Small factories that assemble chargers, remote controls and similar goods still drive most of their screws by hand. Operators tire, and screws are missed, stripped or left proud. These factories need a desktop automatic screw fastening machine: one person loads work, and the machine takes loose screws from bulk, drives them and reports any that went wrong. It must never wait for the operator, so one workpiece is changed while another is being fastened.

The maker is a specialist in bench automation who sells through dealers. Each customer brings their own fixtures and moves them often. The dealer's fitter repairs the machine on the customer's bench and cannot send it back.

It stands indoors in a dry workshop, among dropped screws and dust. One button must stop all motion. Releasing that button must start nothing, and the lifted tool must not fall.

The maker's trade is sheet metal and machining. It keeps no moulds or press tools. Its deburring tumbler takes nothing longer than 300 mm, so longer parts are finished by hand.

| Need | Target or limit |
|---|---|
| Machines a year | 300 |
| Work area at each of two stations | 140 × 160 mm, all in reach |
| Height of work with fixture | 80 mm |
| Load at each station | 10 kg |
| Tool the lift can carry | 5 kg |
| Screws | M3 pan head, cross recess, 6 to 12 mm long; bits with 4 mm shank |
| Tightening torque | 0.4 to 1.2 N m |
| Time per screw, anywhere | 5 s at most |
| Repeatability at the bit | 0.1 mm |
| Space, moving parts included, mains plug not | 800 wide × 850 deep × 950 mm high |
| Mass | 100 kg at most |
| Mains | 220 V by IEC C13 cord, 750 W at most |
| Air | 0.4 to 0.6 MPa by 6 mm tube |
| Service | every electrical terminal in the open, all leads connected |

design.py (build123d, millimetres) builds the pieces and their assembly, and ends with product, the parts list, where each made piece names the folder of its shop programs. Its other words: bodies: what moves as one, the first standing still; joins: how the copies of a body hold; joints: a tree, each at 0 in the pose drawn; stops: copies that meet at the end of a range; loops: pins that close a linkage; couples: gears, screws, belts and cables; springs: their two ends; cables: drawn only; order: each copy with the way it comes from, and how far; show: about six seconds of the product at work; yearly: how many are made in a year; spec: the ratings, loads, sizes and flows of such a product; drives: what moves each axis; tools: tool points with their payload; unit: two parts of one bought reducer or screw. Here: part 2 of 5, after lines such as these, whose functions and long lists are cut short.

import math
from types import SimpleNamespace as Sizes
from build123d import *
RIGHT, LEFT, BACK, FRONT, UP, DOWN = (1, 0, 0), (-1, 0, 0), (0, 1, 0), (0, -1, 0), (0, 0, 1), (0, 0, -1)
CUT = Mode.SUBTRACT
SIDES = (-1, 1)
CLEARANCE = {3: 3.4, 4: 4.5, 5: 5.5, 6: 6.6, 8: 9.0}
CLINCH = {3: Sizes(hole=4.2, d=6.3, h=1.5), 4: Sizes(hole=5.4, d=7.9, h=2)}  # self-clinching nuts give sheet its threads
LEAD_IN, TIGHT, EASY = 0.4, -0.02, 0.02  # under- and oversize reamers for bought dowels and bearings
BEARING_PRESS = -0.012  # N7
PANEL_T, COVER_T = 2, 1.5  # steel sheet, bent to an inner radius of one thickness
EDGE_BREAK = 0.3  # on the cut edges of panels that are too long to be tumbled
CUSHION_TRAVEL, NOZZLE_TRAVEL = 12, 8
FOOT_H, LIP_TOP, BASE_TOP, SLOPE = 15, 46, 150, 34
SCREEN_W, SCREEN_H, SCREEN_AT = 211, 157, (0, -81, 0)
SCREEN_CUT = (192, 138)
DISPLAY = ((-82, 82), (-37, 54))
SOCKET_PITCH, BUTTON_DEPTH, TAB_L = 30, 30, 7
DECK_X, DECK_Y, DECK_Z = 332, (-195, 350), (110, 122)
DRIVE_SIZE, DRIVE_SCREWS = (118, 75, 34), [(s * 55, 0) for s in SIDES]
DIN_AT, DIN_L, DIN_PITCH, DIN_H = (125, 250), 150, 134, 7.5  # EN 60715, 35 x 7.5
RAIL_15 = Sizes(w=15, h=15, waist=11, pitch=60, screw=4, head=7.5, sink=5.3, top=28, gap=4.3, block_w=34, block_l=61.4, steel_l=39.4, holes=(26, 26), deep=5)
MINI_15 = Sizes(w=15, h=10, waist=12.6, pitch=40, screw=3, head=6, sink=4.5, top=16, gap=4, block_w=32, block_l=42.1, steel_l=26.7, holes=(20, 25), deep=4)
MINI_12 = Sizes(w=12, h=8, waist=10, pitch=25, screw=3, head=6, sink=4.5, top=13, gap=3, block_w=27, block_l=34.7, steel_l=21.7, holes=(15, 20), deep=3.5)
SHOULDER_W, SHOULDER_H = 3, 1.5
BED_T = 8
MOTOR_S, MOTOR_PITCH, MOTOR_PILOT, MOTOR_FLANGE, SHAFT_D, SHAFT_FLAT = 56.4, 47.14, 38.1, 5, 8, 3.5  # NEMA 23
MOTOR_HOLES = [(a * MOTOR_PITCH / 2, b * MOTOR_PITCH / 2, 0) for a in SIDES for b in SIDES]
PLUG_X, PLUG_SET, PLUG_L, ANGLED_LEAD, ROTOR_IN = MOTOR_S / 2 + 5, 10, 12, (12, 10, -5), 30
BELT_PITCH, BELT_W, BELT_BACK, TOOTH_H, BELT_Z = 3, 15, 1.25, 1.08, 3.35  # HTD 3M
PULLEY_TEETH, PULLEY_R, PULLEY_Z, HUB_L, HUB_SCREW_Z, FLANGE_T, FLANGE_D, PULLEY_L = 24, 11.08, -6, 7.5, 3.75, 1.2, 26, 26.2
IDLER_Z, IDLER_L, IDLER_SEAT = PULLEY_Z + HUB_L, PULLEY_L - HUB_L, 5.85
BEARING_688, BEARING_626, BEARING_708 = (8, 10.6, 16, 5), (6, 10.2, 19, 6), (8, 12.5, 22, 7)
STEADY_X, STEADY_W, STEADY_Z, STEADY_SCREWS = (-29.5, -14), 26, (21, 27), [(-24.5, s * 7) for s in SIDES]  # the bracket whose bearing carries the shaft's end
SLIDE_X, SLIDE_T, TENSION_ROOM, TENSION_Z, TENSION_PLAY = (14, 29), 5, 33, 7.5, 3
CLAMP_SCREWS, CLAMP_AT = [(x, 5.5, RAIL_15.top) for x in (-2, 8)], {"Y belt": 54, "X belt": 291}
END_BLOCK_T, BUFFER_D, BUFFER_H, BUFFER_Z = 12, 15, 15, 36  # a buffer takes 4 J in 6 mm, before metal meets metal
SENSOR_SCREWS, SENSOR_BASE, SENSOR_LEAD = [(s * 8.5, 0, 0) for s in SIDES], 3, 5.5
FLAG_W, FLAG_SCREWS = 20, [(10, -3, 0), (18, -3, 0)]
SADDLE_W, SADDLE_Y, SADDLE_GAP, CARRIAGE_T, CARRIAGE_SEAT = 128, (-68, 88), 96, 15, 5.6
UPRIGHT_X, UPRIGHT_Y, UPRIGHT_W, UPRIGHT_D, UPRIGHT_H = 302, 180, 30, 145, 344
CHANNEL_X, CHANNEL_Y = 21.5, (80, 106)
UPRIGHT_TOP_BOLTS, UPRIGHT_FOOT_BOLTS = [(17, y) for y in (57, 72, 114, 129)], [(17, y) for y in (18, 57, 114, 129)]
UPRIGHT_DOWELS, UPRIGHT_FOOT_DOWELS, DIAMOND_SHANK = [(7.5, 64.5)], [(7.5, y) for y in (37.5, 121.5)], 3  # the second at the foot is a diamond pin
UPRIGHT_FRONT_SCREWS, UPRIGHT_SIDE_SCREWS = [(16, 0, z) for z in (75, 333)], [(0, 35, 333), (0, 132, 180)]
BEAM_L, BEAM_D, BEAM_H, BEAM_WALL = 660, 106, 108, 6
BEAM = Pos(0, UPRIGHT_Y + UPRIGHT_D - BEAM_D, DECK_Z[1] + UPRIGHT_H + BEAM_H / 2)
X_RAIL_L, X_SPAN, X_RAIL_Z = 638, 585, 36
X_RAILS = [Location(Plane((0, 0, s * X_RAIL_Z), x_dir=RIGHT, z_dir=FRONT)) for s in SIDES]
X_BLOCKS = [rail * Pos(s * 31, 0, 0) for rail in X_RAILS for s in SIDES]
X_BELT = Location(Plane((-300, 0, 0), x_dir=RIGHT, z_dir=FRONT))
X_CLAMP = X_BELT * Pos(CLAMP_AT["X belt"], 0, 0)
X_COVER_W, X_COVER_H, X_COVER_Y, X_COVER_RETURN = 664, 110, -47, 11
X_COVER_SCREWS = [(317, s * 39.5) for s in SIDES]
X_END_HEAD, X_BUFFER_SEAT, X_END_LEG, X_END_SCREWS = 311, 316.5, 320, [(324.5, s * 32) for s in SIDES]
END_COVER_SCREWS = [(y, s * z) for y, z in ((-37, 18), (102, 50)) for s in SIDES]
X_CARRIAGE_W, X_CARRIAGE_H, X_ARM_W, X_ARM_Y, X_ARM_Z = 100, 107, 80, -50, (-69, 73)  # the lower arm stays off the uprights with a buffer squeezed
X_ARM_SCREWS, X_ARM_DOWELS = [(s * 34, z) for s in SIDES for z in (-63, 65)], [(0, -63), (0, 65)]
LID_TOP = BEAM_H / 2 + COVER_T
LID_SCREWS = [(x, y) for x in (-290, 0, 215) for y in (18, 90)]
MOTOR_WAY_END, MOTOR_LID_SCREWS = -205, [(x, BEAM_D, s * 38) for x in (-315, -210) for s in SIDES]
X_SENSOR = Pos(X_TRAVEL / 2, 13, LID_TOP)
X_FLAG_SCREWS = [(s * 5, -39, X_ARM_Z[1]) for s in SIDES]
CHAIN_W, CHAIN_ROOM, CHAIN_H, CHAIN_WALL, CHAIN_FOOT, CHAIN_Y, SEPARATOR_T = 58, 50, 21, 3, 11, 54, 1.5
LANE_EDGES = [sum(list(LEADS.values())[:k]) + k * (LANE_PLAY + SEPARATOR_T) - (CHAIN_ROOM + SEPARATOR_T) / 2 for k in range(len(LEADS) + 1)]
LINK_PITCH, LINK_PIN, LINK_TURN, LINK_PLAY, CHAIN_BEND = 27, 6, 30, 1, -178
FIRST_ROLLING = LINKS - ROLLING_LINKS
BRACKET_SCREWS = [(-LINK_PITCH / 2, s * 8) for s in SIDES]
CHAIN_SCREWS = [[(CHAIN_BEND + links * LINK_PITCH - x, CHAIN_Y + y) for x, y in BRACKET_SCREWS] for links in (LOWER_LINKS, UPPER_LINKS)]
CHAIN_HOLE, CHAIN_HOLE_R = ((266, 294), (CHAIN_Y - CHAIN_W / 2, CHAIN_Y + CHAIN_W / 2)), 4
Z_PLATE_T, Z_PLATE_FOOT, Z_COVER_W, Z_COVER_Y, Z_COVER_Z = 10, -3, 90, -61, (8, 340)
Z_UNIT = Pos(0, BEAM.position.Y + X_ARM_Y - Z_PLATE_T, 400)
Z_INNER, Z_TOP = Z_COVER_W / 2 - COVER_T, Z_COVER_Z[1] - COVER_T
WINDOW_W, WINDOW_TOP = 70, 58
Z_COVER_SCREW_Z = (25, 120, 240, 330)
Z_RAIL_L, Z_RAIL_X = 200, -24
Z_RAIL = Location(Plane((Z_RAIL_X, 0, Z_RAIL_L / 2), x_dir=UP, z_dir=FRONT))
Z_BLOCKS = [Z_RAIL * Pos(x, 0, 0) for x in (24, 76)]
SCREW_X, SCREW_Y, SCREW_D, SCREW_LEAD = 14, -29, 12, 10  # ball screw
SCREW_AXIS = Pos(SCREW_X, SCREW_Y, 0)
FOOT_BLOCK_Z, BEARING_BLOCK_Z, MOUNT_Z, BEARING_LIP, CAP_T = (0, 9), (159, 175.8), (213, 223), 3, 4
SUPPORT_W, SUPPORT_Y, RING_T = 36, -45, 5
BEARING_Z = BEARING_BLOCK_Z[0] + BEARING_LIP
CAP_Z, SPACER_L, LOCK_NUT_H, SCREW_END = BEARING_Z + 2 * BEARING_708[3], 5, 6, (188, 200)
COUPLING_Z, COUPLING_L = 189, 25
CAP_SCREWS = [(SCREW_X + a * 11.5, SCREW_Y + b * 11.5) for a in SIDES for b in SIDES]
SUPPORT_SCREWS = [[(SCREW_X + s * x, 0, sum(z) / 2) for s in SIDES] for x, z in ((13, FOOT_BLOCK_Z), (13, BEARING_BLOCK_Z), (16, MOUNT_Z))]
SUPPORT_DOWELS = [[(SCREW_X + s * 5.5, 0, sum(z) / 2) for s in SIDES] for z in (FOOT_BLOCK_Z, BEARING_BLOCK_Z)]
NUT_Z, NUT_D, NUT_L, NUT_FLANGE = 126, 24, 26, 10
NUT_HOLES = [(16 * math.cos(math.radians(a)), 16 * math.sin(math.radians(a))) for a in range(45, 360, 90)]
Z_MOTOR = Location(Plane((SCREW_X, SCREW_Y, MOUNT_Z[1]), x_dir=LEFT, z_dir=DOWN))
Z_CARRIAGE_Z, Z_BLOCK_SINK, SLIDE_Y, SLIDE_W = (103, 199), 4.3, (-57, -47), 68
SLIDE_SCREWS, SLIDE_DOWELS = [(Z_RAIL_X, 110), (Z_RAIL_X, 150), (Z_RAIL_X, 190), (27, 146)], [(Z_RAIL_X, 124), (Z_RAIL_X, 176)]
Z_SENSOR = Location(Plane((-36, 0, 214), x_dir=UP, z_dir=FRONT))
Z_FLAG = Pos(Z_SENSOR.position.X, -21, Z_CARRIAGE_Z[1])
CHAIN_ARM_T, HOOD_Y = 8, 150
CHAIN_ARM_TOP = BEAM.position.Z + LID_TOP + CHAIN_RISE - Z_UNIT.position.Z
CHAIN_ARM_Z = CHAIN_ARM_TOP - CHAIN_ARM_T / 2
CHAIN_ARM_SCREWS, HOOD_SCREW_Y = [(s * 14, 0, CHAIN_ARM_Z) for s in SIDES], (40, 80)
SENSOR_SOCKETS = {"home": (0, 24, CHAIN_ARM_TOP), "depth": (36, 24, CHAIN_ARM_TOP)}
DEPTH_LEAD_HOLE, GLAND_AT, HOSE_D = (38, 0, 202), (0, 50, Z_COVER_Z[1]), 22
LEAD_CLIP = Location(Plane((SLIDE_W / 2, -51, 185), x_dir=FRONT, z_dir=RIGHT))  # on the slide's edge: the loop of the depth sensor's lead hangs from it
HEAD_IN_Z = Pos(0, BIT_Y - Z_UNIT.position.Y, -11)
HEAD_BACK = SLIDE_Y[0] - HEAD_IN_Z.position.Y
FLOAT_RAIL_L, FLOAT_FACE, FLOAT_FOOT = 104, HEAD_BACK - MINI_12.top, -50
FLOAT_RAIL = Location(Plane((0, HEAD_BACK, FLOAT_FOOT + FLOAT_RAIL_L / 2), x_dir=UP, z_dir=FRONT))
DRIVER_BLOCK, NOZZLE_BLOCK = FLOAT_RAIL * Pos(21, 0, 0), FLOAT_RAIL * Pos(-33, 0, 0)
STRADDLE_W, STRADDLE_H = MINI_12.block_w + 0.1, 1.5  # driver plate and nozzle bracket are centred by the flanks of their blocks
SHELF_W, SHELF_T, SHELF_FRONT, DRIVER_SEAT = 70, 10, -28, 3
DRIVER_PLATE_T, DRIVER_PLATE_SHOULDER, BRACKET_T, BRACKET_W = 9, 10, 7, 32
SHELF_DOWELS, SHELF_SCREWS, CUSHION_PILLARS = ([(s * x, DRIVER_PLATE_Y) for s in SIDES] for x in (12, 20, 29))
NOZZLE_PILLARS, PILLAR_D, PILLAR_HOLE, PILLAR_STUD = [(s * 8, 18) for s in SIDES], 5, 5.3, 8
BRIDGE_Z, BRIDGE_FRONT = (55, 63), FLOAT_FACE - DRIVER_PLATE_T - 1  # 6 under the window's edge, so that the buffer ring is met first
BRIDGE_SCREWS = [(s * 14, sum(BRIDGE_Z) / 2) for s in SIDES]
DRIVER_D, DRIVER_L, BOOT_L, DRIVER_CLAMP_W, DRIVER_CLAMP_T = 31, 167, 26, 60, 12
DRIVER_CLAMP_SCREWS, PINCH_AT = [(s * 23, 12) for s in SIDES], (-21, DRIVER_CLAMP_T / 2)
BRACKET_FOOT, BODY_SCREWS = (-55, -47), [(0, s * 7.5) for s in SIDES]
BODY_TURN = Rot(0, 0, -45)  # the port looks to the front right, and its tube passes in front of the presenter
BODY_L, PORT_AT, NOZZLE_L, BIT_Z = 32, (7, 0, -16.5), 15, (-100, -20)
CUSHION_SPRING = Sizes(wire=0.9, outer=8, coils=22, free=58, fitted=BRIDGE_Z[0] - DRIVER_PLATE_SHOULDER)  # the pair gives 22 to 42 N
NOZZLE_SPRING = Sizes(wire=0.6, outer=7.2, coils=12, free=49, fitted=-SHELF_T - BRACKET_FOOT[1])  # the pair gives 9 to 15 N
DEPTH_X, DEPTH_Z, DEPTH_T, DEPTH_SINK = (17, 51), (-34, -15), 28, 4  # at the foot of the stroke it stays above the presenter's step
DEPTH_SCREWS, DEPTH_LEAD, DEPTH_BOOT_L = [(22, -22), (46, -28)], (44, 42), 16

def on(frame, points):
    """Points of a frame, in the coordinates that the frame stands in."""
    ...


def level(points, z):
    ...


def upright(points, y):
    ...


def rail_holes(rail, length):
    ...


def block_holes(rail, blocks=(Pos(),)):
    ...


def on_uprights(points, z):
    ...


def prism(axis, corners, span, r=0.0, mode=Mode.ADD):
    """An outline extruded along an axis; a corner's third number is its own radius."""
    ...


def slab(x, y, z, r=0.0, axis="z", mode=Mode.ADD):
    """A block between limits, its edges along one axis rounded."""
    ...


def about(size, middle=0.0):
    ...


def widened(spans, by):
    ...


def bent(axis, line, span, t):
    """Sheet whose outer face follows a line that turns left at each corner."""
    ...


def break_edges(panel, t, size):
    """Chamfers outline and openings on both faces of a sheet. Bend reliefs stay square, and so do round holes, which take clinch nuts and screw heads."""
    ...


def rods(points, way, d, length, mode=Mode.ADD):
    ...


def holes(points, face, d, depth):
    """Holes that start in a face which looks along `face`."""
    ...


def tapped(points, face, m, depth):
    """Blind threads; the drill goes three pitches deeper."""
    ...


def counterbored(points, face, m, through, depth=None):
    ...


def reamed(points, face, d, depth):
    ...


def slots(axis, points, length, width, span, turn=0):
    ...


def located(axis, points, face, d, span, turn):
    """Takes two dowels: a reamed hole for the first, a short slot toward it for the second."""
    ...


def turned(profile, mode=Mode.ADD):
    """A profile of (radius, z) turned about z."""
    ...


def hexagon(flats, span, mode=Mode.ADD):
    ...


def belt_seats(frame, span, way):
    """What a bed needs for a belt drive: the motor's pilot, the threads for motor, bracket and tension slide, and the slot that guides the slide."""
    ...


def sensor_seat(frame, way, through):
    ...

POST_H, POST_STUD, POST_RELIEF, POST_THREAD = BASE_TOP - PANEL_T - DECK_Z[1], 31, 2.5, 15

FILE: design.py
# Gantry

def make_right_upright():
    with BuildPart() as post:
        prism("z", [(COVER_T + 2, COVER_T), (UPRIGHT_W, COVER_T), (UPRIGHT_W, UPRIGHT_D), (COVER_T, UPRIGHT_D), (COVER_T, COVER_T + 2)], (0, UPRIGHT_H))
        slab((0, CHANNEL_X), CHANNEL_Y, (0, UPRIGHT_H), mode=CUT)  # cable channel
        prism("x", [(0, UPRIGHT_H - 6), (6, UPRIGHT_H), (0, UPRIGHT_H)], (0, UPRIGHT_W), mode=CUT)  # the X cover slides out over this
        for bolts, dowels, z, face, fit in ((UPRIGHT_TOP_BOLTS, UPRIGHT_DOWELS, UPRIGHT_H, UP, TIGHT), (UPRIGHT_FOOT_BOLTS, UPRIGHT_FOOT_DOWELS, 0, DOWN, EASY)):
            tapped(level(bolts, z), face, 8, 21 if z else 17)
            reamed(level(dowels, z), face, 5 + fit, 12 if z else 8)
        tapped(upright(UPRIGHT_FRONT_SCREWS, COVER_T), FRONT, 4, 9)
        tapped([(COVER_T, y, z) for x, y, z in UPRIGHT_SIDE_SCREWS], LEFT, 4, 9)
    return post.part


def make_right_upright_cover(edge=EDGE_BREAK):
    with BuildPart() as cover:
        bent("z", [(0, UPRIGHT_D), (0, 0), (UPRIGHT_W, 0)], (BASE_TOP - DECK_Z[1] + 2, UPRIGHT_H - 2), COVER_T)
        holes(UPRIGHT_FRONT_SCREWS, FRONT, 4.8, COVER_T)
        holes(UPRIGHT_SIDE_SCREWS, LEFT, 4.8, COVER_T)
        break_edges(cover, COVER_T, edge)
    return cover.part


def mirrored(part):
    with BuildPart() as other:
        add(part)
        mirror(about=Plane.YZ, mode=Mode.REPLACE)
    return other.part


def make_left_upright():
    return mirrored(make_right_upright())


def make_left_upright_cover(edge=EDGE_BREAK):
    return mirrored(make_right_upright_cover(edge))


BEAM_BOLTS = on(BEAM.inverse(), on_uprights(UPRIGHT_TOP_BOLTS, UPRIGHT_H))
BEAM_DOWELS = on(BEAM.inverse(), on_uprights(UPRIGHT_DOWELS, UPRIGHT_H))
BEAM_ROOM = ((BED_T, BEAM_D - BEAM_WALL), about(BEAM_H - 2 * BEAM_WALL), 3)


def make_beam():  # a hollow extrusion
    end, top = BEAM_L / 2, BEAM_H / 2
    roof, floor = (top - BEAM_WALL, top), (-top, BEAM_WALL - top)
    with BuildPart() as beam:
        slab(about(BEAM_L), (0, BEAM_D), about(BEAM_H))
        slab(about(BEAM_L), *BEAM_ROOM, "x", CUT)
        for rail in X_RAILS:
            under = rail.position.Z - RAIL_15.w / 2
            slab(about(X_RAIL_L - 104), (-SHOULDER_H, 0), (under - SHOULDER_W, under))
            holes(on(rail, rail_holes(RAIL_15, X_RAIL_L)), FRONT, 4, BED_T)
        belt_seats(X_BELT, X_SPAN, FRONT)
        for s in SIDES:
            holes([(s * x, 0, z) for x, z in X_END_SCREWS], FRONT, 5, BED_T)
            slab(sorted((s * 310, s * (end + 10))), (BED_T + 3, BEAM_D - BEAM_WALL - 3), roof, 5, mode=CUT)  # way in for the bolts
            slab(sorted((s * 304, s * 323)), about(CHANNEL_Y[1] - CHANNEL_Y[0], CHAIN_Y), floor, 5, mode=CUT)
            tapped([(s * end, y, z) for y, z in END_COVER_SCREWS[2:]], (s, 0, 0), 3, 6)
        located("z", BEAM_DOWELS, DOWN, 5, floor, 0)
        slab(*widened(CHAIN_HOLE, 4), roof, 6, mode=CUT)
        slab((-end - 10, MOTOR_WAY_END), (BEAM_D - BEAM_WALL, BEAM_D), about(60), 5, "y", CUT)  # way in for the motor, and for the hand that plugs it in
        holes(MOTOR_LID_SCREWS, BACK, 4, BEAM_WALL)
        holes(level(LID_SCREWS + CHAIN_SCREWS[0], top), UP, 4, BEAM_WALL)
        sensor_seat(Pos(0, 0, -COVER_T) * X_SENSOR, UP, BEAM_WALL)
        holes(BEAM_BOLTS, DOWN, CLEARANCE[8], BEAM_WALL)
    return beam.part


X_END_FACE, X_END_SINK = X_COVER_Y + COVER_T, 12.5


def x_end_block():
    """Drawn for the right end. The buffer stands back in a recess of its head."""
    end, neck = BEAM_L / 2, -RAIL_15.top - 1
    prism("z", [(X_END_HEAD, X_END_FACE), (end, X_END_FACE), (end, 0), (X_END_LEG, 0), (X_END_LEG, neck), (X_END_HEAD, neck)], about(100))
    slab((X_END_HEAD, X_BUFFER_SEAT), (X_END_FACE, neck), about(24), mode=CUT)
    counterbored(upright(X_END_SCREWS, X_END_FACE), FRONT, 5, -X_END_FACE, X_END_SINK)
    tapped(upright(X_COVER_SCREWS, X_END_FACE), FRONT, 4, 9)
    holes([(X_BUFFER_SEAT, -BUFFER_Z, 0)], LEFT, 4, end - X_BUFFER_SEAT)
    tapped([(end, y, z) for y, z in END_COVER_SCREWS[:2]], RIGHT, 3, 6)


def make_x_end_block():
    with BuildPart() as block:
        x_end_block()
        counterbored([(BEAM_L / 2, -TENSION_Z, 0)], RIGHT, 4, BEAM_L / 2 - X_END_LEG)
    return block.part


def make_x_motor_end_block():  # it bridges the pulley's bracket
    with BuildPart() as block:
        x_end_block()
        slab((X_END_LEG, BEAM_L / 2), (-RAIL_15.top - 0.5, 10), about(STEADY_W + 2), 4.2, "x", CUT)
    return block.part


def make_beam_end_cover():
    with BuildPart() as cover:
        slab(about(COVER_T), (X_END_FACE + 2, BEAM_D + 1), (0.5 - BEAM_H / 2, X_COVER_H / 2), 1, "x")
        holes([(COVER_T / 2, y, z) for y, z in END_COVER_SCREWS], RIGHT, 3.6, COVER_T)
        holes([(COVER_T / 2, -TENSION_Z, 0)], RIGHT, 10, COVER_T)
    return cover.part


def make_x_cover(edge=EDGE_BREAK):
    half, back = X_COVER_H / 2, X_COVER_Y + X_COVER_RETURN
    with BuildPart() as cover:
        bent("x", [(back, half), (X_COVER_Y, half), (X_COVER_Y, -half), (back, -half)], about(BEAM_L - 1), COVER_T)
        slab(about(X_COVER_W), (X_COVER_Y, X_END_FACE), about(X_COVER_H - 4 * COVER_T))
        holes([(s * x, X_COVER_Y, z) for s in SIDES for x, z in X_COVER_SCREWS], FRONT, 4.8, COVER_T)
        break_edges(cover, COVER_T, edge)
    return cover.part


def make_beam_lid(edge=EDGE_BREAK):  # the chain lies on it
    sheet = (BEAM_H / 2, LID_TOP)
    with BuildPart() as lid:
        slab(about(BEAM_L - 1), (-RAIL_15.top + 2, BEAM_D), sheet, 1)
        holes(level(LID_SCREWS + CHAIN_SCREWS[0], LID_TOP), UP, 4.8, COVER_T)
        holes(on(X_SENSOR, SENSOR_SCREWS), UP, 3.8, COVER_T)
        holes(on(X_SENSOR, [(0, 0, 0)]), UP, SENSOR_LEAD, COVER_T)
        slab(*CHAIN_HOLE, sheet, CHAIN_HOLE_R, mode=CUT)
        break_edges(lid, COVER_T, edge)
    return lid.part


def make_motor_lid():
    sheet = (BEAM_D, BEAM_D + COVER_T)
    with BuildPart() as lid:
        slab((1 - BEAM_L / 2, MOTOR_WAY_END + 8), sheet, about(92), 3, "y")
        holes(MOTOR_LID_SCREWS, FRONT, 4.8, COVER_T)
        slots("y", [(X_BELT.position.X + 8 * k, 0) for k in range(-2, 4)], 44, 4, sheet, 90)
    return lid.part


X_PLATE_Y = -RAIL_15.top - CARRIAGE_T


def make_x_carriage():
    arm, (low, high), back = X_ARM_W / 2, X_ARM_Z, -RAIL_15.top
    x, z = X_CARRIAGE_W / 2, X_CARRIAGE_H / 2
    right = [(arm, low, 2), (arm, -z, 3.5), (x, -z, 2), (x, z, 2), (arm, z, 3.5), (arm, high, 2)]
    with BuildPart() as carriage:
        prism("y", right + [(-x, z, r) for x, z, r in right[::-1]], (X_ARM_Y, back))
        slab(about(120), (X_ARM_Y, X_PLATE_Y), about(X_COVER_H + 4), mode=CUT)  # the cover passes through here
        for s in SIDES:  # and its flanges here
            slab(about(120), (X_PLATE_Y, X_COVER_Y + X_COVER_RETURN + 2), sorted((s * (X_COVER_H / 2 + 2), s * (X_COVER_H / 2 - 3))), mode=CUT)
        counterbored(upright(block_holes(RAIL_15, X_BLOCKS) + on(X_CLAMP, CLAMP_SCREWS), X_PLATE_Y), FRONT, 4, CARRIAGE_T, CARRIAGE_T - CARRIAGE_SEAT)
        holes(upright(X_ARM_SCREWS, X_ARM_Y), FRONT, CLEARANCE[5], back - X_ARM_Y)
        reamed(upright(X_ARM_DOWELS, X_ARM_Y), FRONT, 5 + TIGHT, back - X_ARM_Y)
        tapped(X_FLAG_SCREWS, UP, 3, 6)
    return carriage.part


def make_x_flag():
    top, blade = X_ARM_Z[1] + COVER_T, X_SENSOR.position.Y + COVER_T / 2
    with BuildPart() as flag:
        bent("x", [(blade, top - 10), (blade, top), (X_ARM_Y + 4, top)], about(FLAG_W), COVER_T)
        holes(X_FLAG_SCREWS, DOWN, CLEARANCE[3], COVER_T)
    return flag.part


# Z unit

X_IN_Z = Z_UNIT.inverse() * BEAM
Z_PLATE_DOWELS = on(X_IN_Z, upright(X_ARM_DOWELS, X_ARM_Y))
Z_COVER_SCREWS = [[(s * Z_INNER, Z_PLATE_T / 2, z) for z in Z_COVER_SCREW_Z] for s in SIDES]


def make_z_plate():
    edge, shoulder = Z_INNER, Z_RAIL_X + MINI_15.w / 2
    with BuildPart() as plate:
        prism("y", [(-edge, Z_PLATE_FOOT), (edge, Z_PLATE_FOOT), (edge, Z_TOP), (-edge, Z_TOP), (-edge, 322), (-24, 322, 7), (-24, 260, 7), (-edge, 260)], (0, Z_PLATE_T))
        slab((shoulder, shoulder + SHOULDER_W), (-SHOULDER_H, 0), (5, Z_RAIL_L - 5))
        holes(on(Z_RAIL, rail_holes(MINI_15, Z_RAIL_L)), FRONT, 3, Z_PLATE_T)
        counterbored(upright(sum(SUPPORT_SCREWS, []), Z_PLATE_T), BACK, 4, Z_PLATE_T)
        reamed(upright(sum(SUPPORT_DOWELS, []), Z_PLATE_T), BACK, 3 + TIGHT, Z_PLATE_T)
        holes(on(X_IN_Z, upright(X_ARM_SCREWS, X_ARM_Y)), BACK, 5, Z_PLATE_T)
        located("y", Z_PLATE_DOWELS, BACK, 5, (0, Z_PLATE_T), 90)
        holes(upright(on(X_IN_Z * X_CLAMP, CLAMP_SCREWS), Z_PLATE_T), BACK, 4.5, Z_PLATE_T)  # for the key that frees the X belt's clamp
        counterbored(CHAIN_ARM_SCREWS, FRONT, 4, Z_PLATE_T)
        sensor_seat(Z_SENSOR, FRONT, Z_PLATE_T)
        holes([DEPTH_LEAD_HOLE], FRONT, SENSOR_LEAD, Z_PLATE_T)
        for s, screws in zip(SIDES, Z_COVER_SCREWS):
            tapped(screws, (s, 0, 0), 3, 6)
    return plate.part


def support(z, screws, dowels):
    slab(about(SUPPORT_W, SCREW_X), (SUPPORT_Y, 0), z, 1)
    tapped(screws, BACK, 4, 12)
    reamed(dowels, BACK, 3 + EASY, 8)


def make_foot_block():
    top = [(SCREW_X, SCREW_Y, FOOT_BLOCK_Z[1])]
    with BuildPart() as block:
        support(FOOT_BLOCK_Z, SUPPORT_SCREWS[0], SUPPORT_DOWELS[0])
        reamed(top, UP, BEARING_626[2] + EASY, BEARING_626[3] + 1.5)  # the bearing floats, 1 above the floor
        holes(top, UP, 15, FOOT_BLOCK_Z[1])
    return block.part


def make_bearing_block():
    top = [(SCREW_X, SCREW_Y, BEARING_BLOCK_Z[1])]
    with BuildPart() as block:
        support(BEARING_BLOCK_Z, SUPPORT_SCREWS[1], SUPPORT_DOWELS[1])
        reamed(top, UP, BEARING_708[2], BEARING_BLOCK_Z[1] - BEARING_Z)
        holes(top, UP, 18, BEARING_BLOCK_Z[1] - BEARING_BLOCK_Z[0])
        tapped(level(CAP_SCREWS, BEARING_BLOCK_Z[1]), UP, 3, 7)
    return block.part


def make_bearing_cap():  # bears on the outer rings
    with BuildPart() as cap:
        slab(about(32, SCREW_X), about(32, SCREW_Y), (0, CAP_T), 3)
        holes([(SCREW_X, SCREW_Y, CAP_T)], UP, 18, CAP_T)
        holes(level(CAP_SCREWS, CAP_T), UP, CLEARANCE[3], CAP_T)
    return cap.part


SPACER_BORE = 8.2


def make_bearing_spacer():
    with BuildPart() as spacer:
        turned([(SPACER_BORE / 2, 0), (6, 0), (6, SPACER_L), (SPACER_BORE / 2, SPACER_L)])
    return spacer.part


def make_buffer_ring():
    with BuildPart() as ring:
        turned([(7, 0), (12, 0), (12, RING_T), (7, RING_T)])
    return ring.part


def make_motor_mount():
    t = MOUNT_Z[1] - MOUNT_Z[0]
    with BuildPart() as mount:
        slab(about(58, SCREW_X), (2 * SCREW_Y, 0), MOUNT_Z, 1)
        reamed(on(Z_MOTOR, [(0, 0, 0)]), UP, MOTOR_PILOT + 0.1, t)
        holes(on(Z_MOTOR, MOTOR_HOLES), UP, 4, t)
        tapped(SUPPORT_SCREWS[2], BACK, 4, 11.5)
    return mount.part


LUG_X, LUG_Y = (Z_RAIL_X + 17, 34), -12


def make_z_carriage():
    front, seat, (low, high), (root, tip), top = SLIDE_Y[1], -MINI_15.top, Z_CARRIAGE_Z, LUG_X, NUT_Z + NUT_L
    far = 2 * Z_RAIL_X - root
    with BuildPart() as carriage:
        prism("y", [(far, low), (root, low), (root, NUT_Z), (tip, NUT_Z), (tip, top), (root, top, 6.5), (root, high), (far, high)], (front, LUG_Y))
        slab((far, root + 5), (seat, LUG_Y), Z_CARRIAGE_Z, mode=CUT)
        reamed([(SCREW_X, SCREW_Y, NUT_Z)], DOWN, NUT_D, NUT_L)
        tapped(level(on(SCREW_AXIS, NUT_HOLES), NUT_Z), DOWN, 4, 11.5)
        counterbored(upright(block_holes(MINI_15, Z_BLOCKS), front), FRONT, 3, seat - front, Z_BLOCK_SINK)
        tapped(upright(SLIDE_SCREWS, front), FRONT, 4, 8)
        reamed(upright(SLIDE_DOWELS, front), FRONT, 4 + TIGHT, 10)
        tapped(on(Z_FLAG, FLAG_SCREWS), UP, 3, 6)
    return carriage.part


def make_z_slide():
    half, t, foot, rail = SLIDE_W / 2, SLIDE_Y[1] - SLIDE_Y[0], HEAD_IN_Z.position.Z + FLOAT_FOOT - 1, HEAD_IN_Z * FLOAT_RAIL
    low, high = (HEAD_IN_Z.position.Z + z for z in DEPTH_Z)  # the depth sensor's ear
    with BuildPart() as slide:
        prism("y", [(-12, foot), (12, foot), (12, low + 1, 6.5), (DEPTH_X[1], low + 1), (DEPTH_X[1], high), (half, high, 6.5), (half, Z_CARRIAGE_Z[1]), (-half, Z_CARRIAGE_Z[1]),
                    (-half, -15), (-12, -15, 6.5)], SLIDE_Y, 2)
        counterbored(upright(SLIDE_SCREWS, SLIDE_Y[0]), FRONT, 4, t)
        located("y", upright(SLIDE_DOWELS, SLIDE_Y[1]), BACK, 4, SLIDE_Y, 90)
        holes(on(rail, rail_holes(MINI_12, FLOAT_RAIL_L)) + on(HEAD_IN_Z, upright(DEPTH_SCREWS, HEAD_BACK)), FRONT, 3, t)
        holes(on(HEAD_IN_Z, upright(BRIDGE_SCREWS, HEAD_BACK)), FRONT, 4, t)
        tapped([LEAD_CLIP.position], RIGHT, 3, 7)
    return slide.part


def make_z_cover(edge=EDGE_BREAK):
    half = Z_COVER_W / 2
    with BuildPart() as cover:
        bent("z", [(-half, Z_PLATE_T), (-half, Z_COVER_Y), (half, Z_COVER_Y), (half, Z_PLATE_T)], (Z_COVER_Z[0], Z_TOP), COVER_T)
        slab(about(WINDOW_W), (Z_COVER_Y, Z_COVER_Y + COVER_T), (0, WINDOW_TOP), 2, "y", CUT)
        holes([(half, y, z) for x, y, z in Z_COVER_SCREWS[1]], RIGHT, 3.8, Z_COVER_W)
        break_edges(cover, COVER_T, edge)
    return cover.part


ARM_CHAIN_SCREWS = level(on(X_IN_Z, CHAIN_SCREWS[1]), CHAIN_ARM_TOP)
HOOD_SCREWS = [[(s * Z_INNER, y, CHAIN_ARM_Z) for y in HOOD_SCREW_Y] for s in SIDES]


def make_chain_arm():
    span = about(CHAIN_ARM_T, CHAIN_ARM_Z)
    with BuildPart() as arm:
        slab(about(2 * Z_INNER), (Z_PLATE_T, HOOD_Y - 2), span, 1)
        holes(SENSOR_SOCKETS.values(), UP, 8.2, CHAIN_ARM_T)
        holes(ARM_CHAIN_SCREWS, UP, 4, CHAIN_ARM_T)
        tapped(upright(CHAIN_ARM_SCREWS, Z_PLATE_T), FRONT, 4, 11.5)
        for s, screws in zip(SIDES, HOOD_SCREWS):
            tapped(screws, (s, 0, 0), 3, 6)
    return arm.part


def make_hood():
    """The top of the Z unit, and behind it the box in which the cables leave the chain."""
    half, top, low = Z_COVER_W / 2, Z_COVER_Z[1], CHAIN_ARM_TOP - CHAIN_ARM_T - 2
    chain = (X_IN_Z.position.Y + CHAIN_Y - CHAIN_W / 2 - 2, HOOD_Y)
    with BuildPart() as hood:
        slab(about(Z_COVER_W), (Z_COVER_Y, Z_PLATE_T), (Z_TOP, top))
        bent("y", [(half, low), (half, top), (-half, top), (-half, low)], (Z_PLATE_T + 2, HOOD_Y - 4), COVER_T)
        bent("x", [(HOOD_Y, low), (HOOD_Y, top), (0, top)], about(Z_COVER_W - 6), COVER_T)
        slab((-half, -Z_INNER), chain, (low, CHAIN_ARM_TOP + CHAIN_H + 2), mode=CUT)
        holes([GLAND_AT], UP, 25.4, COVER_T)
        holes([(half, y, z) for x, y, z in HOOD_SCREWS[1]], RIGHT, 3.8, Z_COVER_W)
    return hood.part


# Head

def make_driver_plate():
    half, shoulder = SHELF_W / 2, DRIVER_PLATE_SHOULDER
    right = [(half, 0, 0), (half, shoulder, 0), (21, shoulder, 3.2), (21, BRIDGE_Z[0] - CUSHION_TRAVEL, 2)]  # its top stops on the bridge
    with BuildPart() as plate:
        prism("y", right + [(-x, z, r) for x, z, r in right[::-1]], (FLOAT_FACE - DRIVER_PLATE_T, FLOAT_FACE + STRADDLE_H))
        slab(about(STRADDLE_W), (FLOAT_FACE, FLOAT_FACE + STRADDLE_H), (0, BRIDGE_Z[0]), mode=CUT)
        holes(block_holes(MINI_12, [DRIVER_BLOCK]), BACK, CLEARANCE[3], DRIVER_PLATE_T)
        reamed(level(SHELF_DOWELS, 0), DOWN, 3 + EASY, 8)
        holes(level(CUSHION_PILLARS, 0), DOWN, PILLAR_HOLE, shoulder)
        tapped(level(SHELF_SCREWS, 0), DOWN, 4, 8)
    return plate.part


def make_driver_shelf():
    with BuildPart() as shelf:
        slab(about(SHELF_W), (SHELF_FRONT, FLOAT_FACE), (-SHELF_T, 0), 2)
        reamed([(0, 0, 0)], UP, DRIVER_D + EASY, DRIVER_SEAT)  # centres the screwdriver
        holes([(0, 0, 0)], UP, 24, SHELF_T)
        reamed(level(SHELF_DOWELS, 0), UP, 3 + TIGHT, SHELF_T)
        holes(level(DRIVER_CLAMP_SCREWS + NOZZLE_PILLARS, 0), UP, 4, SHELF_T)
        holes(level(CUSHION_PILLARS, 0), UP, PILLAR_HOLE, SHELF_T)
        counterbored(level(SHELF_SCREWS, -SHELF_T), DOWN, 4, SHELF_T)
    return shelf.part


PINCH_SEAT, PINCH_SLIT = 10, 3


def make_driver_clamp():
    half, t = DRIVER_CLAMP_W / 2, DRIVER_CLAMP_T
    with BuildPart() as clamp:
        slab(about(DRIVER_CLAMP_W), (SHELF_FRONT + 1, 20), (0, t), 2)
        reamed([(0, 0, t)], UP, DRIVER_D, t)
        slab(about(PINCH_SLIT), (SHELF_FRONT, 0), (0, t), mode=CUT)
        holes(level(DRIVER_CLAMP_SCREWS, t), UP, CLEARANCE[4], t)
        counterbored([(half, *PINCH_AT)], RIGHT, 4, half, half - PINCH_SEAT)
        tapped([(0, *PINCH_AT)], RIGHT, 4, 12)
    return clamp.part


def make_spring_bridge():
    with BuildPart() as bridge:
        slab(about(WINDOW_W - 2), (BRIDGE_FRONT, HEAD_BACK), BRIDGE_Z, 1)
        holes(level(CUSHION_PILLARS, BRIDGE_Z[1]), UP, 4, BRIDGE_Z[1] - BRIDGE_Z[0])
        holes(upright(BRIDGE_SCREWS, BRIDGE_FRONT), FRONT, CLEARANCE[4], HEAD_BACK - BRIDGE_FRONT)
    return bridge.part


def make_nozzle_bracket():
    (low, high), wall, back, top = BRACKET_FOOT, FLOAT_FACE - BRACKET_T, FLOAT_FACE + STRADDLE_H, -SHELF_T - NOZZLE_TRAVEL  # its top stops on the shelf
    with BuildPart() as bracket:
        prism("x", [(-12.5, low), (back, low), (back, top), (wall, top), (wall, high), (-12.5, high)], about(BRACKET_W))
        slab(about(STRADDLE_W), (FLOAT_FACE, back), (low, top), mode=CUT)
        holes(block_holes(MINI_12, [NOZZLE_BLOCK]), BACK, CLEARANCE[3], BRACKET_T)
        holes(level(NOZZLE_PILLARS, high), UP, PILLAR_HOLE, high - low)
        counterbored(level(on(BODY_TURN, BODY_SCREWS), high), UP, 3, high - low)
        holes([(0, 0, high)], UP, 4.5, high - low)
        holes([(0, 0, low)], DOWN, 8.05, 2.1)  # centres the nozzle body
    return bracket.part


def coil(spring):  # the room that the coils take up
    with BuildPart() as tube:
        turned([(spring.outer / 2 - spring.wire, 0), (spring.outer / 2, 0), (spring.outer / 2, spring.fitted), (spring.outer / 2 - spring.wire, spring.fitted)])
    return tube.part


def make_cushion_spring():
    return coil(CUSHION_SPRING)


def make_nozzle_spring():
    return coil(NOZZLE_SPRING)


NOZZLE_THREAD, NOZZLE_RELIEF, NOZZLE_BORE, HEAD_SEAT = 10.5, (6.7, 1.5), 5, (5.7, 2)  # M8 x 1
NOZZLE_COLLAR, NOZZLE_FLATS = 3, 9
BIT_WAY, SEAL_SEAT, SEAL_DEPTH, SPIGOT_H, CHAMBER, BODY_FLANGE = 4.4, 5.75, 1.4, 2, (7, 20), 11


def make_nozzle_body():
    with BuildPart() as body:
        turned([(0, -BODY_L), (7.5, -BODY_L), (8, -BODY_L + 0.5), (8, -BODY_FLANGE), (11, -BODY_FLANGE), (11, 0), (4, 0), (4, SPIGOT_H - 0.3), (3.7, SPIGOT_H), (0, SPIGOT_H)])
        holes([(0, 0, SPIGOT_H)], UP, BIT_WAY, BODY_L + SPIGOT_H)
        holes([(0, 0, SPIGOT_H)], UP, SEAL_SEAT, SEAL_DEPTH)  # seat of the bit's O-ring
        holes([(0, 0, -BODY_L)], DOWN, 8, NOZZLE_THREAD + 1.5)
        holes([(0, 0, -BODY_L)], DOWN, *CHAMBER)
        tapped(level(BODY_SCREWS, 0), UP, 3, 6.5)
        slab((PORT_AT[0], 12), about(20), (-BODY_L, 0), mode=CUT)  # through the flange too, so that a spanner goes round the fitting
        holes([PORT_AT], RIGHT, 5, PORT_AT[0])  # M5 vacuum port
    return body.part


def make_nozzle():
    neck, relief = NOZZLE_RELIEF[0] / 2, NOZZLE_RELIEF[1]
    with BuildPart() as nozzle:
        turned([(0, -NOZZLE_L), (3.4, -NOZZLE_L), (3.75, -NOZZLE_L + 2), (3.75, -NOZZLE_COLLAR), (5.5, -NOZZLE_COLLAR), (5.5, 0), (neck, 0), (neck, relief), (4, relief), (4, NOZZLE_THREAD - 0.6), (3.4, NOZZLE_THREAD), (0, NOZZLE_THREAD)])
        holes([(0, 0, NOZZLE_THREAD)], UP, NOZZLE_BORE, NOZZLE_L + NOZZLE_THREAD)
        holes([(0, 0, -NOZZLE_L)], DOWN, *HEAD_SEAT)  # takes the head of an M3 pan screw
        slab(about(12), about(NOZZLE_FLATS), (-NOZZLE_L, NOZZLE_THREAD), mode=Mode.INTERSECT)  # spanner flats
    return nozzle.part


# Standard parts

CAP_HEAD = {3: (5.5, 2.5), 4: (7, 3), 5: (8.5, 4), 6: (10, 5), 8: (13, 6)}  # ISO 4762: head, key
BUTTON_HEAD = {3: (5.7, 2), 4: (7.6, 2.5), 5: (9.5, 3)}  # ISO 7380; ISO 10642 has the same keys


def shank(m, length):
    tip = min(0.12 * m, 0.6)
    return [(0, -length), (m / 2 - tip, -length), (m / 2, tip - length)]


def make_cap_screw(m, length):
    head, key = CAP_HEAD[m]
    with BuildPart() as screw:
        turned(shank(m, length) + [(m / 2, 0), (head / 2, 0), (head / 2, 0.9 * m), (0.45 * head, m), (0, m)])
        hexagon(key, (0.45 * m, m), CUT)
    return screw.part


def make_button_screw(m, length):
    head, key = BUTTON_HEAD[m]
    with BuildPart() as screw:
        turned(shank(m, length) + [(m / 2, 0), (head / 2, 0), (head / 2, 0.08 * m), (0.45 * head, 0.22 * m), (0.21 * head, 0.55 * m), (0, 0.55 * m)])
        hexagon(key, (0.22 * m, m), CUT)
    return screw.part

def make_countersunk_screw(m, length):
    with BuildPart() as screw:
        turned(shank(m, length) + [(m / 2, -0.62 * m), (1.12 * m, 0), (0, 0)])
        hexagon(BUTTON_HEAD[m][1], (-0.44 * m, 0), CUT)
    return screw.part


def make_set_screw(m, length):
    with BuildPart() as screw:
        turned(shank(m, length) + [(m / 2, 0), (0, 0)])
        hexagon(m / 2, (-0.4 * m, 0), CUT)
    return screw.part


def make_shoulder_screw(length):
    """Its thread points up from z = 0."""
    r = PILLAR_D / 2
    with BuildPart() as screw:
        turned([(0, -length - 4), (4.1, -length - 4), (4.5, -length - 3.6), (4.5, -length), (r, -length), (r, 0), (1.5, 0), (1.5, 2), (2, 2), (2, PILLAR_STUD - 0.5), (1.5, PILLAR_STUD), (0, PILLAR_STUD)])
        hexagon(3, (-length - 4, -length - 2), CUT)
    return screw.part


def make_nut(m, flats, height):
    with BuildPart() as nut:
        hexagon(flats, (0, height))
        turned([(m / 2, 0), (flats / 2, 0), (flats * 0.6, flats / 14), (flats * 0.6, height - flats / 14), (flats / 2, height), (m / 2, height)], Mode.INTERSECT)
    return nut.part


def make_ring(bore, outside, height):
    with BuildPart() as ring:
        turned([(bore / 2, 0), (outside / 2, 0), (outside / 2, height), (bore / 2, height)])
    return ring.part


def make_inner_ring(bearing):
    return make_ring(bearing[0], bearing[1], bearing[3])


def make_outer_ring(bearing):
    return make_ring(bearing[1] + 0.4, bearing[2], bearing[3])


def make_dowel(d, length):
    with BuildPart() as dowel:
        rods([(0, 0, 0)], UP, d, length)
        chamfer(dowel.edges().filter_by(GeomType.CIRCLE), d / 10)
    return dowel.part


def make_diamond_pin(d, shank, length, head):
    """Its head stands on the deck, is relieved along y, and locates along x only."""
    with BuildPart() as pin:
        turned([(0, 0), (shank / 2 - 0.4, 0), (shank / 2, 0.4), (shank / 2, length - head), (d / 2, length - head), (d / 2, length - 0.5), (d / 2 - 0.5, length), (0, length)])
        for s in SIDES:
            prism("z", [(-d, s * 0.1), (0, s * 0.45 * d), (d, s * 0.1), (d, s * d), (-d, s * d)], (length - head, length), mode=CUT)
    return pin.part


def make_clinch_nut(m):
    size = CLINCH[m]
    with BuildPart() as nut:
        turned([(m / 2, -0.9), (size.hole / 2, -0.9), (size.hole / 2, 0), (size.d / 2, 0), (size.d / 2, size.h), (m / 2, size.h)])
    return nut.part


SPACER_THREAD = 8


def make_shell_spacer():
    with BuildPart() as spacer:
        hexagon(7, (0, POST_H))
        turned(shank(4, SPACER_THREAD) + [(2, 0), (0, 0)])
        holes([(0, 0, POST_H)], UP, 4, SPACER_THREAD + 2)
    return spacer.part


def make_earth_stud():
    with BuildPart() as stud:
        turned([(0, 0), (2, 0), (2, 11.5), (1.55, 12), (0, 12)])
    return stud.part


def make_bit_seal():
    with BuildPart() as seal:
        Torus(2.5, 0.5)
    return seal.part


# Bought: guides and drives

def rail_section(rail, length, play, mode):
    w, waist, h = rail.w / 2 + play, rail.waist / 2 + play, rail.h
    right = [(w, -play), (w, 0.45 * h), (waist, 0.58 * h), (waist, 0.68 * h), (w, 0.8 * h), (w, h + play)]
    prism("x", right + [(-y, z) for y, z in right[::-1]], about(length), mode=mode)


def make_rail(rail, length):
    with BuildPart() as bar:
        rail_section(rail, length, 0, Mode.ADD)
        holes(level(rail_holes(rail, length), rail.h), UP, rail.screw + 0.5, rail.h)
        holes(level(rail_holes(rail, length), rail.h), UP, rail.head, rail.sink)
    return bar.part


def make_block(rail):
    with BuildPart() as block:
        slab(about(rail.steel_l), about(rail.block_w), (rail.gap, rail.top), 0.5, "x")
        slab(about(rail.block_l), about(rail.block_w - 1), (rail.gap, rail.top - 0.6))  # end caps with wipers
        rail_section(rail, rail.block_l, 0.05, CUT)
        holes(block_holes(rail), UP, rail.screw, rail.deep)
    return block.part


def plug_nose(span, z, mode):
    """One corner is cut off, so that it goes in one way only."""
    prism("x", [(-6, z - 3), (6, z - 3), (6, z + 1), (4, z + 3), (-6, z + 3)], span, mode=mode)


def motor_stage(start, end):
    """A length of the motor's body behind its flange, with its socket."""
    slab(about(MOTOR_S), about(MOTOR_S), (-end, -start), 2)
    with Locations(*[(x * 1.1, y * 1.1, -(start + end) / 2) for x, y, z in MOTOR_HOLES]):
        Box(14, 14, end - start, mode=CUT)
    slab((MOTOR_S / 2, PLUG_X), about(14), about(8, PLUG_SET - end))
    plug_nose((PLUG_X - 4, PLUG_X), PLUG_SET - end, CUT)


def make_motor(motor):
    with BuildPart() as case:
        slab(about(MOTOR_S), about(MOTOR_S), (-MOTOR_FLANGE, 0), 4)
        rods([(0, 0, 0)], UP, MOTOR_PILOT, 1.6)
        holes(MOTOR_HOLES, UP, 5.1, MOTOR_FLANGE)
        motor_stage(MOTOR_FLANGE, motor.ends[0])
        holes([(0, 0, 1.6)], UP, SHAFT_D + 0.1, ROTOR_IN + 1.7)
    return case.part


def make_motor_stage(motor, k):
    with BuildPart() as stage:
        motor_stage(*motor.ends[k - 1:k + 1])
    return stage.part


def make_motor_plug():
    with BuildPart() as plug:
        slab((0, PLUG_L), about(14), about(10), 1, "x")
        plug_nose((-4, 0), 0, Mode.ADD)
    return plug.part


def make_angled_plug():
    out, side, up = ANGLED_LEAD
    with BuildPart() as plug:
        slab((0, out + 4), (-7, side), (up - 4, 4), 1, "x")
        plug_nose((-4, 0), 0, Mode.ADD)
    return plug.part


def make_motor_shaft(motor):
    with BuildPart() as shaft:
        rods([(0, 0, -ROTOR_IN)], UP, SHAFT_D, ROTOR_IN + motor.shaft)
        chamfer(shaft.edges().sort_by(Axis.Z)[-1], LEAD_IN)
        slab((SHAFT_FLAT, SHAFT_D), about(SHAFT_D), motor.flat, mode=CUT)
    return shaft.part


PULLEY_SCREWS = [((SHAFT_FLAT + 4, 0, HUB_SCREW_Z), RIGHT), ((0, SHAFT_D / 2 + 4, HUB_SCREW_Z), BACK)]


def toothed_wheel(start):
    """Teeth between two flanges, from the level `start` up."""
    rim, low, high = FLANGE_D / 2, start + FLANGE_T, start + IDLER_L - FLANGE_T
    turned([(0, start), (rim, start), (rim, low), (PULLEY_R, low), (PULLEY_R, high), (rim, high), (rim, high + FLANGE_T), (0, high + FLANGE_T)])
    with BuildSketch() as gaps:
        with PolarLocations(PULLEY_R, PULLEY_TEETH):
            RectangleRounded(2.56, 2, 0.6)
    extrude(Pos(0, 0, low) * gaps.sketch, amount=high - low, mode=CUT)


def make_pulley():
    hub = 8
    with BuildPart() as pulley:
        toothed_wheel(HUB_L)
        rods([(0, 0, 0)], UP, 2 * hub, HUB_L)
        reamed([(0, 0, 0)], DOWN, SHAFT_D, PULLEY_L)
        for point, way in PULLEY_SCREWS:
            rods([(0, 0, HUB_SCREW_Z)], way, 4, hub, CUT)
    return pulley.part


def make_idler():
    with BuildPart() as idler:
        toothed_wheel(0)
        reamed([(0, 0, IDLER_L)], UP, BEARING_688[2] + BEARING_PRESS, IDLER_Z + IDLER_L - IDLER_SEAT)
        holes([(0, 0, 0)], DOWN, 14, IDLER_L)
    return idler.part


def make_belt(span):  # cut from the roll, its ends meet in the clamp; drawn closed
    half, run = PULLEY_TEETH // 2, round(span / BELT_PITCH)
    teeth = [Pos(k * BELT_PITCH, 0) * Rot(0, 0, -90) for k in range(run)] + [Pos(span, 0) * Rot(0, 0, 180 * k / half - 90) for k in range(half)]
    teeth += [Pos(span, 0) * Rot(0, 0, 180) * tooth for tooth in teeth]
    flank = [(PULLEY_R, -0.9), (PULLEY_R - TOOTH_H, -0.5), (PULLEY_R - TOOTH_H, 0.5), (PULLEY_R, 0.9)]
    with BuildPart() as belt:
        with BuildSketch(Plane.XY.offset(BELT_Z)):
            with Locations((span / 2, 0)):
                SlotCenterToCenter(span, 2 * (PULLEY_R + BELT_BACK))
            Polygon(*[p[:2] for tooth in teeth for p in on(tooth, flank)], align=None, mode=CUT)
        extrude(amount=BELT_W)
    return belt.part


FOOT_BEARING_Z = FOOT_BLOCK_Z[1] - BEARING_626[3] - 0.5
SCREW_THREAD_Z, LOCK_NUT_Z = (FOOT_BLOCK_Z[1] + 0.5, BEARING_Z), CAP_Z + SPACER_L


def make_ball_screw():
    r, foot, seat = SCREW_D / 2, (BEARING_626[0] + 0.006) / 2, FOOT_BEARING_Z + BEARING_626[3]  # its foot is ground to k5
    low, high = SCREW_THREAD_Z
    with BuildPart() as screw:
        turned([(0, 1.5), (foot - 0.4, 1.5), (foot, 1.9), (foot, seat), (4.5, seat), (4.5, low), (r, low), (r, high), (4, high), (4, SCREW_END[0] - 0.5), (3.5, SCREW_END[0]),
                (3, SCREW_END[0]), (3, SCREW_END[1] - 0.4), (2.6, SCREW_END[1]), (0, SCREW_END[1])])
        slab((2.5, 4), about(6), (SCREW_END[0] + 2, SCREW_END[1]), mode=CUT)
    return screw.part


def make_ball_nut():
    with BuildPart() as nut:
        turned([(0, NUT_Z - NUT_FLANGE), (20, NUT_Z - NUT_FLANGE), (20, NUT_Z), (NUT_D / 2, NUT_Z), (NUT_D / 2, NUT_Z + NUT_L - 0.8), (NUT_D / 2 - 0.8, NUT_Z + NUT_L), (0, NUT_Z + NUT_L)])
        slab(about(40), about(30), (0, NUT_Z + NUT_L), mode=Mode.INTERSECT)
        holes([(0, 0, NUT_Z + NUT_L)], UP, SCREW_D + 0.1, NUT_L + NUT_FLANGE)
        holes(level(NUT_HOLES, NUT_Z), UP, CLEARANCE[4], NUT_FLANGE)
    return nut.part


COUPLING_SCREWS = [((2.5 + 6, 0, 5), RIGHT), ((-SHAFT_FLAT - 6, 0, COUPLING_L - 6), LEFT)]


def make_coupling():  # two hubs and the sliding disc between them, as one piece
    with BuildPart() as coupling:
        turned([(3, 0), (10, 0), (10, 9), (9, 9), (9, 15), (10, 15), (10, COUPLING_L), (4, COUPLING_L), (4, 12), (3, 12)])
        for (x, y, z), way in COUPLING_SCREWS:
            rods([(0, 0, z)], way, 4, 10, CUT)
    return coupling.part


def make_rubber_stop(d, height, m, stud):
    with BuildPart() as stop:
        turned(shank(m, stud) + [(m / 2, 0), (d / 2, 0), (0.42 * d, height), (0, height)])
        fillet(stop.edges().sort_by(Axis.Z)[-1], 0.06 * d)
    return stop.part


def make_home_sensor():
    with BuildPart() as sensor:
        slab(about(24), about(13.4), (0, SENSOR_BASE), 2)
        slab(about(7), about(13.4), (0, 15))
        slab(about(7), about(5), (SENSOR_BASE + 2, 15), mode=CUT)
        holes(SENSOR_SCREWS, DOWN, CLEARANCE[3], SENSOR_BASE)
    return sensor.part


SOCKET_HEAD, SOCKET_L, SENSOR_PLUG_L, SENSOR_PLUG_IN = 10, 17, 32, 5


def make_sensor_socket():
    with BuildPart() as socket:
        turned([(0, -SOCKET_L), (3.6, -SOCKET_L), (4, 0.4 - SOCKET_L), (4, SOCKET_HEAD), (0, SOCKET_HEAD)])
        hexagon(11, (0, 3))
        holes([(0, 0, -SOCKET_L)], DOWN, 5.5, 6)
        slab((2, 3), about(1.2), (-SOCKET_L, 6 - SOCKET_L))  # its key
    return socket.part


def make_sensor_plug():
    with BuildPart() as plug:
        turned([(0, -SENSOR_PLUG_L), (3, -SENSOR_PLUG_L), (5.5, 6 - SENSOR_PLUG_L), (5.5, 0), (4, 0), (4, -SENSOR_PLUG_IN), (0, -SENSOR_PLUG_IN)])
    return plug.part


def make_chain_link(floor=0):
    """From its own hinge at the origin to the next one's; it bends toward +z. An end bracket has a floor on one side only, and pivots."""
    h, half, inner, far = CHAIN_H / 2, CHAIN_W / 2, CHAIN_ROOM / 2, -LINK_PITCH
    nose = [(-9.5, -h), (-9.5, -6), (-0.3, 0), (-9.5, 6), (-9.5, h)] if floor else [(-0.3, -h), (-0.3, 0), (-3, h)]
    with BuildPart() as link:
        prism("y", [*nose, (far + 3, h), (far + 0.3, 0), (far + 0.3, -h)], about(CHAIN_W))
        slab((far, 0), about(2 * inner), about(CHAIN_H - 2 * CHAIN_WALL), mode=CUT)
        for s in SIDES:
            side = (0, s, 0)
            rods([(0, s * inner, 0)], side, 15.4, 2, CUT)
            rods([(0, s * (half - 2), 0)], side, 16, 2)
            rods([(0, s * inner, 0)], side, LINK_PIN + 0.2, 4, CUT)
            rods([(far, s * inner, 0)], side, 14.8, 1.9)
            rods([(far, s * (half - 2.1), 0)], side, 16.6, 2.1, CUT)
            rods([(far, s * inner, 0)], side, LINK_PIN, 4)
        if floor:
            slab((far, 0), about(2 * inner), sorted((0, -floor * h)), mode=CUT)
            slab((far + 4, nose[0][0]), about(CHAIN_W), sorted((floor * h, floor * CHAIN_FOOT)))
            holes(level(BRACKET_SCREWS, floor * CHAIN_FOOT), (0, 0, floor), CLEARANCE[4], CHAIN_H / 2)
        else:
            slab(about(7, far / 2), about(2 * inner), about(CHAIN_H), mode=CUT)
            with Locations(*[(far / 2 + 6.5, y, 0) for y in LANE_EDGES[1:-1]]):  # separators
                Box(4, SEPARATOR_T, CHAIN_H - 2 * CHAIN_WALL)
    return link.part


def make_chain_tail():  # the fixed bracket with the links that never leave the beam, as one piece
    bracket, link = make_chain_link(-1), make_chain_link()
    with BuildPart() as tail:
        add(bracket)
        with Locations(*[(-LINK_PITCH * (k + 1), 0, 0) for k in range(FIRST_ROLLING)]):
            add(link)
    return tail.part


# Bought: the console

BEZEL_T, SCREEN_DEPTH = 5, 34
SCREEN_BODY, CLAMP_SCREW_X = (SCREEN_CUT[0] - 0.4, SCREEN_CUT[1] - 0.4), 6
SCREEN_CLAMPS = [Rot(0, 0, turn) * Pos(SCREEN_BODY[0] / 2, s * 45, 0) for turn in (0, 180) for s in SIDES]


def make_touchscreen():
    with BuildPart() as screen:
        slab(about(SCREEN_W), about(SCREEN_H), (0, BEZEL_T), 2)
        chamfer(screen.edges().group_by(Axis.Z)[-1], 1)
        slab(about(SCREEN_BODY[0]), about(SCREEN_BODY[1]), (-SCREEN_DEPTH, 0), 3)
        slab(*DISPLAY, (BEZEL_T - 2, BEZEL_T), mode=CUT)
        for z, margin in ((BEZEL_T - 1, 0), (BEZEL_T, 4)):  # the bezel slopes down to the glass
            with BuildSketch(Plane.XY.offset(z)):
                with Locations(tuple(sum(span) / 2 for span in DISPLAY)):
                    Rectangle(*(high - low for low, high in widened(DISPLAY, margin)))
        loft(mode=CUT)
        with Locations(*SCREEN_CLAMPS):
            with Locations((0, 0, -15)):
                Box(10, 10, 6, mode=CUT)
            with Locations((-3.5, 0, -19)):
                Box(3, 10, 2, mode=CUT)
    return screen.part


def make_screen_glass():
    with BuildPart() as glass:
        slab(*DISPLAY, (BEZEL_T - 2, BEZEL_T - 1))
    return glass.part


def make_screen_clamp():  # hooks into the case, and its screw bears on the panel
    with BuildPart() as clamp:
        prism("y", [(-5, -20), (-2, -20), (-2, -18), (11, -18), (11, -14), (-5, -14)], about(10))
        holes([(CLAMP_SCREW_X, 0, -14)], UP, 4, 4)
    return clamp.part


def make_push_button(d):
    with BuildPart() as body:
        head, cap = d / 2 + 1.5, d / 2 - 2.5
        turned([(0, -BUTTON_DEPTH), (d / 2 - 1, -BUTTON_DEPTH), (d / 2 - 1, -16), (d / 2, -16), (d / 2, 0), (head, 0), (head, 1.4), (head - 0.8, 2.2),
                (cap + 0.4, 2.2), (cap + 0.4, 1), (cap, 1), (cap, 2.5), (0, 2.5)])
        with Locations(*[(s * d / 4, 0, -BUTTON_DEPTH - TAB_L / 2) for s in SIDES]):
            Box(0.5, 2.8, TAB_L)
    return body.part


LAMP_DEPTH, STOP_DEPTH, STOP_BLOCK = 42, 47, 16


def make_lamp_body():
    with BuildPart() as body:
        turned([(0, -LAMP_DEPTH), (10, -LAMP_DEPTH), (10, -27), (11, -27), (11, 0), (14.5, 0), (14.5, 4), (9, 4), (9, 1), (0, 1)])
    return body.part


def make_lamp_lens():
    with BuildPart() as lens:
        rods([(0, 0, 4)], UP, 27, 8)
        fillet(lens.edges().sort_by(Axis.Z)[-1], 3.5)
        rods([(0, 0, 1)], UP, 18.08, 3)
    return lens.part


def make_stop_body():
    with BuildPart() as body:
        turned([(0, -STOP_BLOCK), (11, -STOP_BLOCK), (11, 0), (14.75, 0), (14.75, 4), (12, 7), (0, 7)])
    return body.part


def make_stop_head():
    with BuildPart() as head:
        turned([(0, 7), (10.5, 7), (10.5, 11), (15.5, 13), (15.5, 21), (11, 23), (0, 23)])
        with Locations((0, 0, 18)):
            with PolarLocations(16.3, 12):
                Cylinder(1.6, 12, mode=CUT)
    return head.part


def make_stop_contacts():
    with BuildPart() as contacts:
        slab(about(20), about(38), (-STOP_DEPTH, -STOP_BLOCK), 1)
        holes([(a * 5, b * 13, -STOP_DEPTH) for a in SIDES for b in SIDES], DOWN, 6, 3)
    return contacts.part


SOCKET_DEPTH = 30


def make_data_socket():
    """USB type B in a moulded flange; its face seats behind the plate at z = 0."""
    with BuildPart() as socket:
        slab(about(38), about(12), (-6, 0), 5)
        slab(about(18), about(12), (-SOCKET_DEPTH, COVER_T), 1)
        slab(about(12), about(9), (-9, COVER_T), mode=CUT)
        slab(about(14), about(9), (-9, -8), mode=CUT)
        holes([(s * SOCKET_PITCH / 2, 0, 0) for s in SIDES], UP, 3, 6)
    return socket.part


def make_socket_shell():
    with BuildPart() as shell:
        slab(about(12), about(9), (-9, 1))
        slab(about(14), about(9), (-9, -8))
        slab(about(9), about(7.4), (-8, 1), mode=CUT)
        slab(about(5.6), about(3.2), (-8, 0))
    return shell.part


# Bought: electrics and air

def terminal_row(count, pitch, frame, height):
    """A strip of screw terminals along the frame's x."""
    with Locations(frame):
        Box(count * pitch + 1.5, 11, height, align=(Align.CENTER, Align.CENTER, Align.MIN))
    holes(on(frame, [((k - (count - 1) / 2) * pitch, 0, height) for k in range(count)]), UP, 0.7 * pitch, 2)


TERMINAL_PITCH, TERMINAL_STEP, TERMINAL_H = 9.5, 17, 17


def supply_terminals(supply):
    return Pos(supply.size[0] / 2 - 8, 0) * Rot(0, 0, 90)


def make_supply(supply):
    length, width, height = supply.size
    with BuildPart() as unit:
        slab((-length / 2, length / 2 - TERMINAL_STEP), about(width), (0, height))
        slab(about(length), about(width), (0, supply.screw + 1))
        terminal_row(supply.ends, TERMINAL_PITCH, supply_terminals(supply), TERMINAL_H)
        with Locations((-TERMINAL_STEP / 2, 0, height)):
            with GridLocations(12, 1, int(length // 16), 1):
                Box(4, width - 20, 2, mode=CUT)
        holes(level(supply.holes, 0), DOWN, supply.screw, supply.screw)
    return unit.part


def make_stepper_drive():
    length, width, height = DRIVE_SIZE
    with BuildPart() as drive:
        slab(about(length), about(width - 12, 6), (0, 3), 2)
        slab(about(length - 18), about(width - 12, 6), (0, height), 1)
        terminal_row(18, 5, Pos(0, 6.5 - width / 2), 22)
        with Locations((0, 6, height)):
            with GridLocations(8, 1, 11, 1):
                Box(4, width - 12, 12, mode=CUT)
        holes(level(DRIVE_SCREWS, 3), UP, CLEARANCE[4], 3)
    return drive.part


def make_din_rail(length, pitch):
    with BuildPart() as rail:
        right = [(13.5, 0), (13.5, DIN_H - 1), (17.5, DIN_H - 1), (17.5, DIN_H), (12.5, DIN_H), (12.5, 1)]
        prism("x", right + [(-y, z) for y, z in right[::-1]], about(length))
        holes([(s * pitch / 2, 0, 1) for s in SIDES], UP, CLEARANCE[4], 1)
    return rail.part
